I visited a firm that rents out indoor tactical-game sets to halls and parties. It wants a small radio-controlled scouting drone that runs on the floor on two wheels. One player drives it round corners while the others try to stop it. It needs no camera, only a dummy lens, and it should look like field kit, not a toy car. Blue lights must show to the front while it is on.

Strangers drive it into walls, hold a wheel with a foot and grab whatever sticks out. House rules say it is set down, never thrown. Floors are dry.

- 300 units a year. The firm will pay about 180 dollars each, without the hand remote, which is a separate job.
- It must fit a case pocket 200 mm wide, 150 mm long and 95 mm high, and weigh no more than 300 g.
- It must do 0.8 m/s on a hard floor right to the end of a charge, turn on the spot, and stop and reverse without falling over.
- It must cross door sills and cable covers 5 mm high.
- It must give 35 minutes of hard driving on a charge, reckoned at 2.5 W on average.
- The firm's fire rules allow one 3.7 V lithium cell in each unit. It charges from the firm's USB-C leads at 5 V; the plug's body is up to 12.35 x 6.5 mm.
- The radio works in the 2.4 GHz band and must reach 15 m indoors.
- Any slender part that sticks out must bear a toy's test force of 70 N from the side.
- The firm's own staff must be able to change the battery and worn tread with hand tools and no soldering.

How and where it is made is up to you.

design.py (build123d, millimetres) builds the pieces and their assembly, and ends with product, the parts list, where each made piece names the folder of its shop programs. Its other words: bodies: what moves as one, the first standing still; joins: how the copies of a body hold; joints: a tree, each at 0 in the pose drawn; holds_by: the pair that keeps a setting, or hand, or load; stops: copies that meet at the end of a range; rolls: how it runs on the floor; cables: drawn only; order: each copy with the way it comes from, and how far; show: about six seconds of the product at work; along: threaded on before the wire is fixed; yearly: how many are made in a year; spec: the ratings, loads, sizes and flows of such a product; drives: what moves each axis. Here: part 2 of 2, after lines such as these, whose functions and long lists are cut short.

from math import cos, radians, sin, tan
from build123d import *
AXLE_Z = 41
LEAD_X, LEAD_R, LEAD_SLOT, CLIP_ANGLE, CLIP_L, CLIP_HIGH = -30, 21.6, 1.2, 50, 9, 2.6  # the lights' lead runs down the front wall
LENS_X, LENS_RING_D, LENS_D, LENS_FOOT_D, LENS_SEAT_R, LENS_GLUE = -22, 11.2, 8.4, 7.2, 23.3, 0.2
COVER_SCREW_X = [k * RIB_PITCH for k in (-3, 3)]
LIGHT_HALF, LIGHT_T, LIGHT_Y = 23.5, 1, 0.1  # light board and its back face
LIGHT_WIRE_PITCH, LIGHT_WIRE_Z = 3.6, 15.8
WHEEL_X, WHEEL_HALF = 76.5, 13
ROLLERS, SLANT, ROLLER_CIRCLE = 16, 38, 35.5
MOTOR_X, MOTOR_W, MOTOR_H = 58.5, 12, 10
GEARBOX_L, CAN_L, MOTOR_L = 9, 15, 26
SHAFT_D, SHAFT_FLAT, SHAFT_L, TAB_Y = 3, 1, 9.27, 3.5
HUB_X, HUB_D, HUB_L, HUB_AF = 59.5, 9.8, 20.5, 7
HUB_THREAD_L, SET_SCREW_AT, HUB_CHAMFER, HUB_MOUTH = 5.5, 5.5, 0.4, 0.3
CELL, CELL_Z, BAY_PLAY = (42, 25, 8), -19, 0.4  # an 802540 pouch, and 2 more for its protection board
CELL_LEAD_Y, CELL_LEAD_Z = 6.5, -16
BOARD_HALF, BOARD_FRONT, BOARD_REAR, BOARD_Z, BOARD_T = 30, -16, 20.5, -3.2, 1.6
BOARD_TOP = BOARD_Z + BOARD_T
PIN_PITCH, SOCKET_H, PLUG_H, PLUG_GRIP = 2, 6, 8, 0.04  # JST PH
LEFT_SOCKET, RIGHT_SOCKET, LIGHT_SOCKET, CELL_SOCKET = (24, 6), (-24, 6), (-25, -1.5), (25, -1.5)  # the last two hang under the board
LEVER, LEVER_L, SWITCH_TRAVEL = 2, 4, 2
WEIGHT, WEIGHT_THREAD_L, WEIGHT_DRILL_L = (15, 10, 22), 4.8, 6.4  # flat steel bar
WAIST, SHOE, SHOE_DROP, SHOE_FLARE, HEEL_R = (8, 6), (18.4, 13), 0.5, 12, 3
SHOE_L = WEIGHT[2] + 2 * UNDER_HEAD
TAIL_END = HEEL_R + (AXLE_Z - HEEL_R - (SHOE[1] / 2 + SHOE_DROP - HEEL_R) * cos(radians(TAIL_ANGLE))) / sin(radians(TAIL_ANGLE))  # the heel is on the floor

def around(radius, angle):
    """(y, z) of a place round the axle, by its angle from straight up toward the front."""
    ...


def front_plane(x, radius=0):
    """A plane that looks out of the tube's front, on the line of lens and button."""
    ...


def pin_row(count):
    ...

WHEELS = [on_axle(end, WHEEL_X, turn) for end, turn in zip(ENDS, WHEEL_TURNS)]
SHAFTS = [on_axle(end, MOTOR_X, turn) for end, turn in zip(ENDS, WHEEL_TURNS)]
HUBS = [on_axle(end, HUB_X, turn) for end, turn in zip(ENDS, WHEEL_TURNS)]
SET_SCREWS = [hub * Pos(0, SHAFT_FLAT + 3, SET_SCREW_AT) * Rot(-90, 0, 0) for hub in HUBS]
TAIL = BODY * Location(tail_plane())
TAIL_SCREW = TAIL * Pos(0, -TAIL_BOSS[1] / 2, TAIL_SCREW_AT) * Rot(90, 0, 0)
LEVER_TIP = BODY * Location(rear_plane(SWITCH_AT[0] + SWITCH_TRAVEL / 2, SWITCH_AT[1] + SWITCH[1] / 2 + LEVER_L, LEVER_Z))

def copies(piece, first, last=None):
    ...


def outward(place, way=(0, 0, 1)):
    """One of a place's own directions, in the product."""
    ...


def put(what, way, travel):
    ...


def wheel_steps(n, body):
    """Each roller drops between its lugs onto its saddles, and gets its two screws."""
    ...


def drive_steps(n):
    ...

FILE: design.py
def end_steps(n):
    """The collar goes on; the hub is pushed in until its bearing meets the shoulder, and only then locked on the shaft."""
    way = outward(HUBS[n])
    return [put(f"Collar-{n + 1}", way, 20), put(copies("Collar screw", 2 * n + 1, 2 * n + 2), way, 14),
            {"group": f"hub {n + 1}", "steps": [{"put": [f"Drive hub-{n + 1}"]},
                                                put([f"Bearing inner ring-{n + 1}", f"Bearing outer ring-{n + 1}"], outward(HUBS[n], (0, 0, -1)), 16)]},
            put(f"@hub {n + 1}", way, 16), put(f"Set screw, thread lock-{n + 1}", outward(SET_SCREWS[n]), 12)]


def down_the_wall(x, angle):
    """A place of the lights' lead on the tube's front wall, and its direction."""
    return (x, *around(LEAD_R, angle)), (0, *around(1, angle + 90))


def wire(colour, *points):
    """A 26 AWG wire through (place, direction) pairs, given about the axle's middle."""
    return {"d": 1, "finish": f"{colour} plastic", "through": [["body", [x, y, z + AXLE_Z], list(way)] for (x, y, z), way in points]}


UP, UNDER, PLUG_TOP = (0, 0, 1), (0, 0, -1), BOARD_TOP + PLUG_H
BLACK, NYLON = "#1b1b1e plastic", "#1e1e21 plastic"
GEARMOTOR = "N20 gear motor 75:1, brushed, high-power winding, 6 V, 420 rpm, 1.6 A at stall"
BEARING = "ball bearing 6700ZZ, 10 x 15 x 4"
SLIDE_SWITCH = "slide switch C&K OS102011MA1QN1, 12 V 0.1 A"
TAPPING = {"bought": "TAPPING 2.2x6.5", "finish": "blackened steel"}
M2 = {"bought": "ISO7045 M2x6", "finish": "blackened steel"}
DRIVES = [("left wheel", 0, "Left wheel-1"), ("right wheel", 1, "Right wheel-1")]

product = {
    "name": "Recon drone, two-wheeled radio-controlled toy robot",
    "yearly": 300,
    "pieces": {
        "Tube": {"folder": "tube", "material": "ABS", "finish": BLACK},
        "Collar": {"folder": "collar", "material": "PA12", "finish": NYLON},
        "Belly cover": {"folder": "belly_cover", "material": "ABS", "finish": BLACK},
        "Light bar": {"folder": "light_bar", "material": "PA12", "finish": NYLON},
        "Diffuser": {"folder": "diffuser", "material": "resin", "finish": "#2f55ff plastic"},
        "Dummy lens": {"folder": "lens", "material": "resin", "finish": "#101012 plastic"},
        "Tail": {"folder": "tail", "material": "PA12", "finish": NYLON},
        "Tail weight": {"folder": "tail_weight", "material": "mild steel S235", "finish": "blackened steel",
                        "threads": [{"male": False, "d": 2, "pitch": 0.4, "from": [0, 0, 0], "to": [0, 0, -WEIGHT_THREAD_L]}]},
        "Carrier": {"folder": "carrier", "material": "PA12", "finish": "white plastic"},
        "Motor clamp": {"folder": "motor_clamp", "material": "ABS", "finish": BLACK},
        "Drive hub": {"folder": "hub", "material": "aluminium 6061-T6", "finish": "aluminium",
                      "threads": [{"male": False, "d": 2, "pitch": 0.4, "from": [0, 0, HUB_L], "to": [0, 0, HUB_L - HUB_THREAD_L]},
                                  {"male": False, "d": 3, "pitch": 0.5, "from": [0, HUB_D / 2, SET_SCREW_AT], "to": [0, 0, SET_SCREW_AT]}]},
        "Left wheel": {"folder": "left_wheel", "material": "PA12", "finish": NYLON},
        "Right wheel": {"folder": "right_wheel", "material": "PA12", "finish": NYLON},
        "Roller": {"folder": "roller", "material": "TPU", "finish": BLACK},
        "Switch knob": {"folder": "switch_knob", "material": "ABS", "finish": BLACK},
        "Cell pad": {"folder": "cell_pad", "material": "foam", "finish": "dark grey foam"},
        "Main board": {"folder": "main_board", "material": "FR4", "finish": "green plastic"},
        "Light board": {"folder": "light_board", "material": "FR4", "finish": "green plastic"},
        "Aerial": {"folder": "aerial", "material": "brass C260", "finish": "brass"},
        "Gearmotor": {"bought": GEARMOTOR, "material": "steel", "finish": "steel", "grams": 9},
        "Gearmotor shaft": {"bought": GEARMOTOR, "material": "steel", "finish": "steel", "grams": 1},
        "Bearing inner ring": {"bought": BEARING, "material": "steel", "finish": "steel", "grams": 0.7},
        "Bearing outer ring": {"bought": BEARING, "material": "steel", "finish": "steel", "grams": 1.2},
        "Suppression capacitor": {"bought": "ceramic capacitor 100 nF 50 V, leaded", "material": "ceramic", "finish": "#d9a030 plastic", "grams": 0.1},
        "Cell": {"bought": "lithium-polymer battery 802540, 3.7 V 0.8 Ah, with protection circuit and 10k thermistor", "material": "aluminium", "finish": "aluminium", "grams": 17},
        "Socket": {"bought": "JST PH socket B2B-PH-K, 2 pins, 2 A", "material": "PA6", "finish": "white plastic", "grams": 0.2},
        "Plug": {"bought": "JST PH plug PHR-2, keyed, 2 A", "material": "PA6", "finish": "white plastic", "grams": 0.2},
        "Cell socket": {"bought": "JST PH socket B3B-PH-K, 3 pins, 2 A", "material": "PA6", "finish": "white plastic", "grams": 0.3},
        "Cell plug": {"bought": "JST PH plug PHR-3, keyed, 2 A", "material": "PA6", "finish": "white plastic", "grams": 0.3},
        "Power switch": {"bought": SLIDE_SWITCH, "material": "steel", "finish": "steel", "grams": 0.6},
        "Switch lever": {"bought": SLIDE_SWITCH, "material": "PA6", "finish": "black plastic", "grams": 0.1},
        "Set screw, thread lock": {"bought": "ISO4026 M3x3", "finish": "blackened steel"},
        "Insert": {"bought": "INSERT M2x4"},
        "Roller screw": {"bought": "TAPPING 1.6x6", "finish": "blackened steel"},
        "Wheel screw, thread lock": M2, "Weight screw, thread lock": M2, "Cover screw": M2,
        "Collar screw": TAPPING, "Clamp screw": TAPPING, "Board screw": TAPPING, "Bar screw": TAPPING, "Tail screw": TAPPING,
    },
    "bodies": {
        "body": ["Tube-1"],
        **{name: [body, *(f"{piece}-{n + 1}" for piece in ("Gearmotor shaft", "Drive hub", "Bearing inner ring", "Set screw, thread lock", "Wheel screw, thread lock")),
                  *copies("Roller", n * ROLLERS + 1, (n + 1) * ROLLERS), *copies("Roller screw", 2 * n * ROLLERS + 1, 2 * (n + 1) * ROLLERS)] for name, n, body in DRIVES},
        "switch": ["Switch lever-1", "Switch knob-1"],
    },
    "joins": [
        ["Dummy lens-1", "Tube-1", "glue"], ["Cell pad-1", "Cell-1", "glue"], ["Switch knob-1", "Switch lever-1", "glue"],
        *[[f"Bearing inner ring-{n}", f"Drive hub-{n}", "press"] for n in (1, 2)],
        *[[f"Bearing outer ring-{n}", f"Collar-{n}", "glue"] for n in (1, 2)],
        *[[copy, "Carrier-1", "press"] for copy in copies("Insert", 1, 2)],  # their knurls are melted in
        *[[f"Motor clamp-{n}", f"Gearmotor-{n}", "clamp"] for n in (1, 2)],
        *[[f"Suppression capacitor-{n}", f"Gearmotor-{n}", "solder"] for n in (1, 2)],
        *[[copy, "Main board-1", "solder"] for copy in (*copies("Socket", 1, 3), "Cell socket-1", "Power switch-1", "Aerial-1")],
        *[[f"Plug-{n}", f"Socket-{n}", "press"] for n in (1, 2, 3)], ["Cell plug-1", "Cell socket-1", "press"],  # JST's friction lock
    ],
    "joints": [
        *[{"name": name, "type": "hinge", "on": "body", "moves": name, "at": list(SHAFTS[n].position), "axis": [1, 0, 0]} for name, n, _ in DRIVES],
        {"name": "switch", "type": "slide", "on": "body", "moves": "switch", "at": list(LEVER_TIP.position), "axis": [1, 0, 0], "range": [-SWITCH_TRAVEL, 0],
         "holds_by": ["Power switch-1", "Switch lever-1"]},
    ],
    "stops": [{"joint": "switch", "at": at, "between": ["Switch lever-1", "Power switch-1"]} for at in (-SWITCH_TRAVEL, 0)],
    # At 3.7 V the gearmotor gives 260 rpm unloaded: 1.1 m/s at most. Stalled, 4.6 ohm of winding, fuse and bridge pass 0.8 A, 0.74 A over its idle current: x 0.136 N m/A x 57% = 0.057 N m.
    "drives": [{"joint": name, "by": [f"Gearmotor-{n + 1}", f"Gearmotor shaft-{n + 1}"], "rated": 0.015, "peak": 0.057, "speed": 1560, "brake": False} for name, n, _ in DRIVES],
    "rolls": {"along": [0, -1, 0], "wheels": [[name, *copies("Roller", n * ROLLERS + 1, (n + 1) * ROLLERS)] for name, n, _ in DRIVES]},
    # Rails and what they feed:
    #   VBUS   5 V 0.3 A from the USB-C socket to the charger
    #   VBAT   3.7 V from the cell, 1.6 A when both motors stall: red, black and the thermistor's yellow wire to the cell socket
    #   VSW    VBAT behind the transistor that the power switch turns on; off, it cuts drives, radio and lights
    #   +3V3   3.3 V 30 mA from the regulator to controller and radio
    #   left motor    MOSFET bridge on VSW with a shunt and a self-resetting fuse (holds 0.35 A), by a pair to Plug-1
    #   right motor   likewise, by a pair to Plug-2
    #   lights        VSW, 6 x 10 mA, by a pair to Plug-3: blue from its pin 1 to the light board's pad 1 and the anodes, black back; the controller switches their return
    # It has no brakes or encoders; it senses the USB lead, the cell's heat and voltage, and each motor's current. The controller's program, which is no piece,
    #   never stops a motor at once: it takes at least 1 s to slow from full speed or to reach it in reverse, and ramps to rest in 1 s when the radio is silent for 0.1 s;
    #   never shorts a turning motor, and holds each to 0.18 A while it pulls backward, so that the pair's 0.019 N m can't lift the tail;
    #   ramps down a motor that draws over 0.45 A for 1 s, or over 0.3 A for 30 s, until the stick has been let go for 10 s;
    #   stops the motors, turns the lights off and sleeps with the radio (0.1 mA in all) while the USB lead is in, so that the charge ends, and when the cell is under 3.3 V.
    "cables": [
        *[wire(colour, ((end * (MOTOR_X - MOTOR_L + 1), side * TAB_Y, 0.75), UP), ((end * 29, (side * TAB_Y + y + side) / 2, 11 + side / 2), (-end, 0.4, 0)), ((x, y + side, PLUG_TOP), UNDER))
          for end, (x, y) in ((1, LEFT_SOCKET), (-1, RIGHT_SOCKET)) for side, colour in ((1, "red"), (-1, "black"))],
        # the lights' lead lies in the slots of clip and rail, which take a pull off its solder; the carrier slides past it, and it is plugged in through the belly
        *[wire(colour, ((side * LIGHT_WIRE_PITCH / 2, LIGHT_Y - LIGHT_T, LIGHT_WIRE_Z), (0, -1, 0)), ((-8, -6.5 - side, 17), (-1, 0, 0)), ((LEAD_X + 8, -7.5 - side, 18), (-1, -0.1, 0)),
               *(down_the_wall(LEAD_X + side * LIGHT_WIRE_PITCH / 2, angle) for angle in (CLIP_ANGLE, 85, 120)),
               ((LEAD_X + side * LIGHT_WIRE_PITCH / 2, -15.5, -12.2), (0, 1, 0)), ((LEAD_X - 7 + side, -7, -14), (0, 1, -0.3)),
               ((LEAD_X, LIGHT_SOCKET[1] - side, -17), (1, 0, 0)), ((LIGHT_SOCKET[0], LIGHT_SOCKET[1] - side, BOARD_Z - PLUG_H), UP)) for side, colour in ((1, "blue"), (-1, "black"))],
        # the cell's lead goes round a post, which takes a pull off its plug and leaves length to lay the cell aside while it is unplugged
        *[wire(colour, ((CELL[0] / 2, CELL_LEAD_Y + 0.6 * pin, CELL_LEAD_Z), (1, 0, 0)), ((COVER_SCREW_X[1], CELL_LEAD_Y + 0.6 * pin, CELL_LEAD_Z), (1, 0, 0)),
               ((COVER_SCREW_X[1] + CELL_LEAD_Y + 0.6 * pin, 0, CELL_LEAD_Z), (0, -1, 0)), ((COVER_SCREW_X[1], -CELL_LEAD_Y - 0.6 * pin, CELL_LEAD_Z), (-1, 0, 0)),
               ((CELL_SOCKET[0] + 5, CELL_SOCKET[1] - pin, CELL_LEAD_Z), (-1, 0, 0)),
               ((CELL_SOCKET[0], CELL_SOCKET[1] - pin, BOARD_Z - PLUG_H), UP)) for pin, colour in zip(pin_row(3), ("yellow", "black", "red"))],
    ],
    "order": [
        {"put": ["Tube-1"]},
        put("Dummy lens-1", outward(Location(front_plane(LENS_X))), 6),
        {"group": "lights", "steps": [{"put": ["Light bar-1"]}, {"put": ["Diffuser-1"], "path": [[0, 1.15, 0], [0, 0, -8]]}, put("Light board-1", UNDER, 8)]},
        put("@lights", UP, 15),
        put(copies("Bar screw", 1, 2), UNDER, 10),
        {"group": "board", "steps": [{"put": ["Main board-1"]}, put(copies("Socket", 1, 2), UP, 6), put(["Socket-3", "Cell socket-1"], UNDER, 6),
                                     put(["Power switch-1", "Switch lever-1"], UP, 6), put("Switch knob-1", (0, 1, 0), 6), put("Aerial-1", UP, 6)]},
        *[{"group": f"{name} drive", "steps": drive_steps(n)} for name, n, _ in DRIVES],
        {"group": "chassis", "steps": [
            {"put": ["Carrier-1"]}, put(copies("Insert", 1, 2), UNDER, 6),
            *[put(f"@{name} drive", UP, 15) for name, _, _ in DRIVES], put(copies("Motor clamp", 1, 2), UP, 6), put(copies("Clamp screw", 1, 4), UP, 10),
            put("@board", UP, 20), put(copies("Board screw", 1, 4), UP, 10), put(copies("Plug", 1, 2), UP, 8)]},
        put("@chassis", (1, 0, 0), 130),
        *end_steps(0), *end_steps(1),
        {"group": "tail", "steps": [{"put": ["Tail-1"]}, put("Tail weight-1", outward(TAIL, (0, 1, 0)), 14), put("Weight screw, thread lock-1", outward(TAIL), 8)]},
        put("@tail", outward(TAIL), 21), put("Tail screw-1", outward(TAIL_SCREW), 10),
        put("Plug-3", UNDER, 22), put("Cell plug-1", UNDER, 22),
        {"group": "cell", "steps": [{"put": ["Cell pad-1"]}, put("Cell-1", UNDER, 6)]}, put("@cell", UNDER, 18),
        put("Belly cover-1", UNDER, 14), put(copies("Cover screw", 1, 2), UNDER, 10),
        *[step for name, n, body in DRIVES for step in (
            {"group": name, "steps": wheel_steps(n, body)}, put(f"@{name}", outward(WHEELS[n]), 16), put(f"Wheel screw, thread lock-{n + 1}", outward(WHEELS[n]), 18))],
    ],
    "show": [
        {"move": {"switch": -SWITCH_TRAVEL}, "seconds": 0.3},
        {"move": {"switch": 0}, "seconds": 0.4},
        {"light": True, "seconds": 0.5},
        {"move": {"roll": 260}, "seconds": 1.8},
        {"move": {"roll": 0}, "seconds": 1.5},
        {"move": {"left wheel": -360, "right wheel": 360}, "seconds": 1.5},
    ],
    "spec": {"grams": 261, "size": [2 * (WHEEL_X + WHEEL_HALF), None, 2 * AXLE_Z], "volts": 3.7, "watts": 2.5, "run_hours": 0.58, "use": "toy, indoor",
             "loads": [{"on": "Tail-1", "newtons": 70, "way": [1, 0, 0], "at": list((TAIL * Pos(-SHOE[0] / 2, 0, TAIL_END - SHOE_L / 2)).position)}]},  # a toy's test force, across the tail
}
